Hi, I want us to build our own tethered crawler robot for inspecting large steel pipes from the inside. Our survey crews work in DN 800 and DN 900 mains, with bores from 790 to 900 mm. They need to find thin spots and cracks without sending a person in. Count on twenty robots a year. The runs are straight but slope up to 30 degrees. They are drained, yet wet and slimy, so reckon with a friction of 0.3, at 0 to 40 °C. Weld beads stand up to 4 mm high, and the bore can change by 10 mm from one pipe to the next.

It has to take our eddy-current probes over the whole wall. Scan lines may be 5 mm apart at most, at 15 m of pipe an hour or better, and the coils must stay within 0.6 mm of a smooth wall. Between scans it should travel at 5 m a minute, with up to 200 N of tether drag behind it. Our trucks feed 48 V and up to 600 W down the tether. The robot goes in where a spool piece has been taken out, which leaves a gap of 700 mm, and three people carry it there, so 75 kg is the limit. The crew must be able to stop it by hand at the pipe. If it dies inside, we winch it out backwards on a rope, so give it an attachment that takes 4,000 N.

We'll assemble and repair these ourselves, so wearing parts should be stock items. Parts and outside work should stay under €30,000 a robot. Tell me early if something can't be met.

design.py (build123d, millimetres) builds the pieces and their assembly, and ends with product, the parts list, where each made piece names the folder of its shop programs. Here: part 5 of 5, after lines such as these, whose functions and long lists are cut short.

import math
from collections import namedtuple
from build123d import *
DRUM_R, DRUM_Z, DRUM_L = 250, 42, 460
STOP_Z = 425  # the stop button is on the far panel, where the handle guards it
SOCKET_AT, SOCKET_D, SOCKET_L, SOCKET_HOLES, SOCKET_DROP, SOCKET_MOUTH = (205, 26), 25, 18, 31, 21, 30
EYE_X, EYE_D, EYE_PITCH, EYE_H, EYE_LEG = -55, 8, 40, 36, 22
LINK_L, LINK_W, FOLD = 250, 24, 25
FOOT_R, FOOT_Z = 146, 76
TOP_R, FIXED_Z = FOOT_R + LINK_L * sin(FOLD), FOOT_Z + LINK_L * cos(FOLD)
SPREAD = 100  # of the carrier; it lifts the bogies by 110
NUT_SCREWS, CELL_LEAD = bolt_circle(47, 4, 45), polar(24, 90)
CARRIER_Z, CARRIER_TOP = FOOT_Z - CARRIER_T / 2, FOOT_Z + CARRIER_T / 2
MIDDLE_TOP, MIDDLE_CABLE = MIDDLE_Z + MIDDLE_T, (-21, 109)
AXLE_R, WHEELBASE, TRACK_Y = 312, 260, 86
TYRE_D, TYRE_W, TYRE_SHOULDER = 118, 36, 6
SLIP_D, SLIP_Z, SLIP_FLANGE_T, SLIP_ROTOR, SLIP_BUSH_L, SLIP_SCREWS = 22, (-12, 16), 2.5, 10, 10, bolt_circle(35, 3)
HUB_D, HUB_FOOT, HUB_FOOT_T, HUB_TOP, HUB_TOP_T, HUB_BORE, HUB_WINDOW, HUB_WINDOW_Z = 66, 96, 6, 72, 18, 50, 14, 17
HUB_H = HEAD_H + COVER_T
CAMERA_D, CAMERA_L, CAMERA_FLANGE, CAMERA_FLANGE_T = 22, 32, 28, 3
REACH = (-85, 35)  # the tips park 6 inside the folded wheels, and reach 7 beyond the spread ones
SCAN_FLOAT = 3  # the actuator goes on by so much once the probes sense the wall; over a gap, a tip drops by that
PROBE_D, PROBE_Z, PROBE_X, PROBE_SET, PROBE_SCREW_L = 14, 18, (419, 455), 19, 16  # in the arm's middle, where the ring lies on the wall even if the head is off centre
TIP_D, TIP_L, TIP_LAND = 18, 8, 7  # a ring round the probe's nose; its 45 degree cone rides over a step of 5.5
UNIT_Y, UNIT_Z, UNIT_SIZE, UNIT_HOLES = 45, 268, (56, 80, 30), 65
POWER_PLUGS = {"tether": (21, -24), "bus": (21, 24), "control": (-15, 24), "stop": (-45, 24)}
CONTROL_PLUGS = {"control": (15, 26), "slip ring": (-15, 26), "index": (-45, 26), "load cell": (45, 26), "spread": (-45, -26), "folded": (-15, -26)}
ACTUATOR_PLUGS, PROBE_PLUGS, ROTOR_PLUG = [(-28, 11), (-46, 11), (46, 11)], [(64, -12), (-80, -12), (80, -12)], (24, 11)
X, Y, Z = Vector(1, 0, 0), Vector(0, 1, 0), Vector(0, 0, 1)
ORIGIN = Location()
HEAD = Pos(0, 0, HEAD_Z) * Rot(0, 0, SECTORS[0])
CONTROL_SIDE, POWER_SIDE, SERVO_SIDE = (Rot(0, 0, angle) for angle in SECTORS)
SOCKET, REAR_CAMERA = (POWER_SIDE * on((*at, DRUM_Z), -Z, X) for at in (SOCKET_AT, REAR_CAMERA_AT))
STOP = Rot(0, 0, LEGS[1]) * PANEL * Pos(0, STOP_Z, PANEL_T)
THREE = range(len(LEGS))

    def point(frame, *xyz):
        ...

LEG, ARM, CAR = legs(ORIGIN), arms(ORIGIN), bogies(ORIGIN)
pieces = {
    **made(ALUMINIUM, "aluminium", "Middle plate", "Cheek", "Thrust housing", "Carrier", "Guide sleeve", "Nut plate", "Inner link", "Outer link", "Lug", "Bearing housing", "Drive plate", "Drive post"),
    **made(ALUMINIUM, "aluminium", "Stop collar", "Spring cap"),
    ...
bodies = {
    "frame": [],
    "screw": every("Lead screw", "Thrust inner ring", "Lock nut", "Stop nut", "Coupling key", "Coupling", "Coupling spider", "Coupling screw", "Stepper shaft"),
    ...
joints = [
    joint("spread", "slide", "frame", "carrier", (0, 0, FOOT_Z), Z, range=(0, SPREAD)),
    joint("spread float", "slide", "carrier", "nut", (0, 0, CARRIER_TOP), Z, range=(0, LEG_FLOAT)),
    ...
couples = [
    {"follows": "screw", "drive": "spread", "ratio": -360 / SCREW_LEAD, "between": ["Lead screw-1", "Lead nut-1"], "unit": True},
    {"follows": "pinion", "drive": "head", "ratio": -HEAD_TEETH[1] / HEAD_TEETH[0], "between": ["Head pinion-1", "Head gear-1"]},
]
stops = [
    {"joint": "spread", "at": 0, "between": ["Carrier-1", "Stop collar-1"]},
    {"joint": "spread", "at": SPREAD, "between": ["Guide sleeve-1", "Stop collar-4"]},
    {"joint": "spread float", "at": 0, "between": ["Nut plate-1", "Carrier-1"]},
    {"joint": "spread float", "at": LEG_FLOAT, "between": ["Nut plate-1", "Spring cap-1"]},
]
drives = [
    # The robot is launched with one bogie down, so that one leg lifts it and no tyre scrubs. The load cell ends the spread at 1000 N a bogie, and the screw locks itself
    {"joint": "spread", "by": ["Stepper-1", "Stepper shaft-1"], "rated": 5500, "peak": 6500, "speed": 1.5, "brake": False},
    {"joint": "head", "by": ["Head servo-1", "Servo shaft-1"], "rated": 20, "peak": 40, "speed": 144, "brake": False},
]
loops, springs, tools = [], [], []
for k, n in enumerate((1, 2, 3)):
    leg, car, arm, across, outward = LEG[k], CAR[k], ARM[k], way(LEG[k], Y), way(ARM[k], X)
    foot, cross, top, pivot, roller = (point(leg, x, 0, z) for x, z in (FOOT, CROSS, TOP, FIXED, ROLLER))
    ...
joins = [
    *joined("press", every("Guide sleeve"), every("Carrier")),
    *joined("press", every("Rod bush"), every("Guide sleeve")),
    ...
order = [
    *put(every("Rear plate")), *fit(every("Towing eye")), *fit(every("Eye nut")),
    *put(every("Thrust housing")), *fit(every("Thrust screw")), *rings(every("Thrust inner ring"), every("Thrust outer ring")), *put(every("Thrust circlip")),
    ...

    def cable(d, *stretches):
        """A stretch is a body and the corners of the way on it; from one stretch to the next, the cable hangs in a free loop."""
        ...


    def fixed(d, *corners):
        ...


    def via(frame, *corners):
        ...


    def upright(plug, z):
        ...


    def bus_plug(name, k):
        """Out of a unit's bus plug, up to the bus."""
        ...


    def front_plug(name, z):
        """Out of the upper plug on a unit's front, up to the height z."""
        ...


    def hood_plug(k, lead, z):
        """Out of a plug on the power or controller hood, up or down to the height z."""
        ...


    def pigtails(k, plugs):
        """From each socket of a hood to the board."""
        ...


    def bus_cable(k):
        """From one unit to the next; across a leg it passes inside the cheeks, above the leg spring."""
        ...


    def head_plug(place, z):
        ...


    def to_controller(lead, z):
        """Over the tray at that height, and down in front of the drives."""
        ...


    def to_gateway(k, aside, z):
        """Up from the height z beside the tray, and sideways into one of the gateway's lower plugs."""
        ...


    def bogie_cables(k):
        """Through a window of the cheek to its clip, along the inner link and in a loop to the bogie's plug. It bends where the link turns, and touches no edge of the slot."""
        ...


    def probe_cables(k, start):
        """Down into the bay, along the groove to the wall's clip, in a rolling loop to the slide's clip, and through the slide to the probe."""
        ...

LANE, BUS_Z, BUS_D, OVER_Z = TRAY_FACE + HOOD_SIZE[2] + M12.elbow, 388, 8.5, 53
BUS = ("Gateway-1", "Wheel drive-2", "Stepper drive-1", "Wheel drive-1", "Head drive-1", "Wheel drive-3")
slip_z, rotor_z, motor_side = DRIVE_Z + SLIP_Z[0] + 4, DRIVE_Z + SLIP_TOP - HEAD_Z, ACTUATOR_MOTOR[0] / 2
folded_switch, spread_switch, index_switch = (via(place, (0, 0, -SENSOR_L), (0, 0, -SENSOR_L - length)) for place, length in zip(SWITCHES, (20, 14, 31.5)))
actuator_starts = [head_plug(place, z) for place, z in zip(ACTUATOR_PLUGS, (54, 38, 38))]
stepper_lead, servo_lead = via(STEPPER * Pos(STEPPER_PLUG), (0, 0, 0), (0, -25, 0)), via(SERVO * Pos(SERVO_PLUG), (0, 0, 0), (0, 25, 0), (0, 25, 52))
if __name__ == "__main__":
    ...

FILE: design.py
    # Rails. 48 V, 12.5 A: tether, socket, power board with its 15 A fuse; plugs and cores behind that fuse take 18 A or more.
    #   Motor rail, 48 V, 10 A: from it through two DC stop relays in series, onto the bus. After the precharge they stay in, also when a long tether sags.
    #   Actuator rail, 24 V, 1.9 A of a 3 A converter that the motor rail feeds: control cable, controller board, slip ring (two ways a pole), head board.
    #   Logic rail, 24 V, 1 A of a 3 A converter ahead of the relays: bus, control cable, slip ring. 3.3 V, 0.5 A: on the controller board and on the head board.
    # Bus (motor rail on 1.5 mm2, logic rail, CAN): power board, gateway, then from drive to drive; a blind plug on the last drive ends CAN with 120 ohm. The gateway also feeds both cameras, over their Ethernet cables.
    # Wheel motors, with encoder and spring brake: one wheel drive each (5 A; its brake output is chopped from the motor rail), by the bogie cables. Without that rail, the brakes close.
    # Head servo and encoder: head drive, by the servo cable. Stepper and encoder: stepper drive (4 A), by the stepper cable.
    # Stop button: each of its two contacts feeds one relay's coil, by the stop cable; so it cuts all eight drives. In the pipe, the stop button on the console cuts the tether's 48 V.
    # Stroke switches, head zero switch, load cell: controller inputs, one cable each. The load cell's is threaded through both plates before its plug is wired on.
    # Actuators, with potentiometers: one bridge each on the head board (limited to 0.64 A), by the actuator cables.
    # Probes: the head board drives their coils, and amplifies and samples their pick-ups, by the probe cables.
    cables = [
        fixed(6, *hood_plug(0, "tether", DRUM_Z + SOCKET_L)),
        fixed(4, *via(SOCKET, (-2, -7, -SOCKET_L), (-2, -7, -SOCKET_L - 10)), point(SOCKET, -2, -30, -SOCKET_L - 35), *to_gateway(1, 25, 205)),
        fixed(4, *upright(point(REAR_CAMERA, 0, 0, -CAMERA_L), 90), *to_gateway(2, 15, 130)),
        fixed(4, *via(STOP, (9.85, 0, -36), (80, 0, -36)), *hood_plug(0, "stop", STOP_Z)[::-1]),
        fixed(BUS_D, *hood_plug(0, "bus", BUS_Z), *bus_plug(BUS[0], 1)[::-1]),
        *map(bus_cable, range(len(BUS) - 1)),
        fixed(6, *hood_plug(0, "control", 398), point(POWER_SIDE, 100, POWER_PLUGS["control"][0], 398), *to_controller("control", 398)),
        fixed(3, *folded_switch, *hood_plug(1, "folded", FOOT_Z)[::-1]),
        fixed(3, *spread_switch, *via(CONTROL_SIDE, (LANE, -84, FOOT_Z + SPREAD), (LANE, -84, 84)), *hood_plug(1, "spread", 84)[::-1]),
        fixed(3, *index_switch, *to_controller("index", 385)),
        cable(4, ("nut", via(ORIGIN, (*CELL_LEAD, CARRIER_TOP), (*CELL_LEAD, 116), (0, 60, 116), (0, 60, 102))),
              ("frame", via(ORIGIN, (*MIDDLE_CABLE, 175), (*MIDDLE_CABLE, 372)) + to_controller("load cell", 372))),
        *pigtails(0, POWER_PLUGS),
        *pigtails(1, CONTROL_PLUGS),
        fixed(6, *stepper_lead, *front_plug("Stepper drive-1", stepper_lead[-1].Z)[::-1]),
        fixed(6, *servo_lead, *front_plug("Head drive-1", servo_lead[-1].Z)[::-1]),
        *[lead for k in THREE for lead in bogie_cables(k)],
        fixed(4, point(CONTROL_SIDE, SLIP_D / 2, 0, slip_z), *to_controller("slip ring", slip_z)[1:]),
        fixed(4, *via(POWER_SIDE, (SLIP_D / 2, 0, slip_z), (25, 0, slip_z), (60, UNIT_Y, slip_z)), *front_plug("Gateway-1", slip_z)[::-1]),
        cable(4, ("head", via(HEAD, (2.2, 0, rotor_z), (2.2, 0, HUB_H - CAMERA_FLANGE_T - CAMERA_L)))),
        cable(4, ("head", via(HEAD, (-2.2, 0, rotor_z), (-2.2, 0, HUB_WINDOW_Z), (-48, 0, HUB_WINDOW_Z), (-80, -ROTOR_PLUG[0], 38)) + head_plug(ROTOR_PLUG, 38)[::-1])),
        cable(4, ("head", actuator_starts[0] + via(ARM[1], (58, -42, 54)) + via(ARM[0], (58, 42, 38), (58, motor_side, 38)))),
        *[cable(4, ("head", actuator_starts[k] + via(ARM[k], (94, s * motor_side, 38)))) for k, s in ((1, 1), (2, -1))],
        *probe_cables(0, head_plug(PROBE_PLUGS[0], OVER_Z) + via(ARM[2], (122, 60, OVER_Z)) + via(ARM[0], (122, -60, OVER_Z))),
        *probe_cables(1, head_plug(PROBE_PLUGS[1], OVER_Z)),
        *probe_cables(2, head_plug(PROBE_PLUGS[2], OVER_Z)),
    ]

    # The largest pipe, where the tyres' shoulders touch at full spread, and the reach that lays the tips on it
    lift = math.sqrt(LINK_L ** 2 - (FIXED_Z - FOOT_Z - SPREAD) ** 2) - (TOP_R - FOOT_R)
    wall = math.hypot(AXLE_R + lift + TYRE_D / 2 - TYRE_SHOULDER, TRACK_Y + TYRE_W / 2 - TYRE_SHOULDER) + TYRE_SHOULDER
    touch = math.sqrt(wall ** 2 - (TIP_LAND / 2) ** 2) - PROBE_X[1] - TIP_L

    def all_three(name, value):
        return {f"{name} {n}": value for n in (1, 2, 3)}

    product = {
        "name": "In-pipe inspection crawler",
        "yearly": 20,
        "pieces": pieces,
        "bodies": bodies,
        "joins": joins,
        "joints": joints,
        "stops": stops,
        "loops": loops,
        "couples": couples,
        "springs": springs,
        "drives": drives,
        "tools": tools,
        "cables": cables,
        "order": order,
        "show": [
            {"move": all_three("reach", REACH[0]), "seconds": 0.8},
            {"move": {"spread": SPREAD}, "seconds": 1.5},
            {"move": all_three("reach", touch), "seconds": 0.8},
            {"move": all_three("reach", touch + SCAN_FLOAT) | all_three("probe float", -SCAN_FLOAT), "seconds": 0.2},
            {"move": {"head": 360, **all_three("wheels", -360)}, "seconds": 3, "steady": True},
        ],
        "spec": {
            "grams": 67000,
            "volts": 48,
            "watts": 600,
            "loads": [{"on": "Towing eye-1", "newtons": 4000, "way": -Z, "at": (EYE_X, 0, DRUM_Z - EYE_H + EYE_D)}],  # it frees a snagged robot; a dead one rolls out on its slip clutches at 1500 N
        },
    }
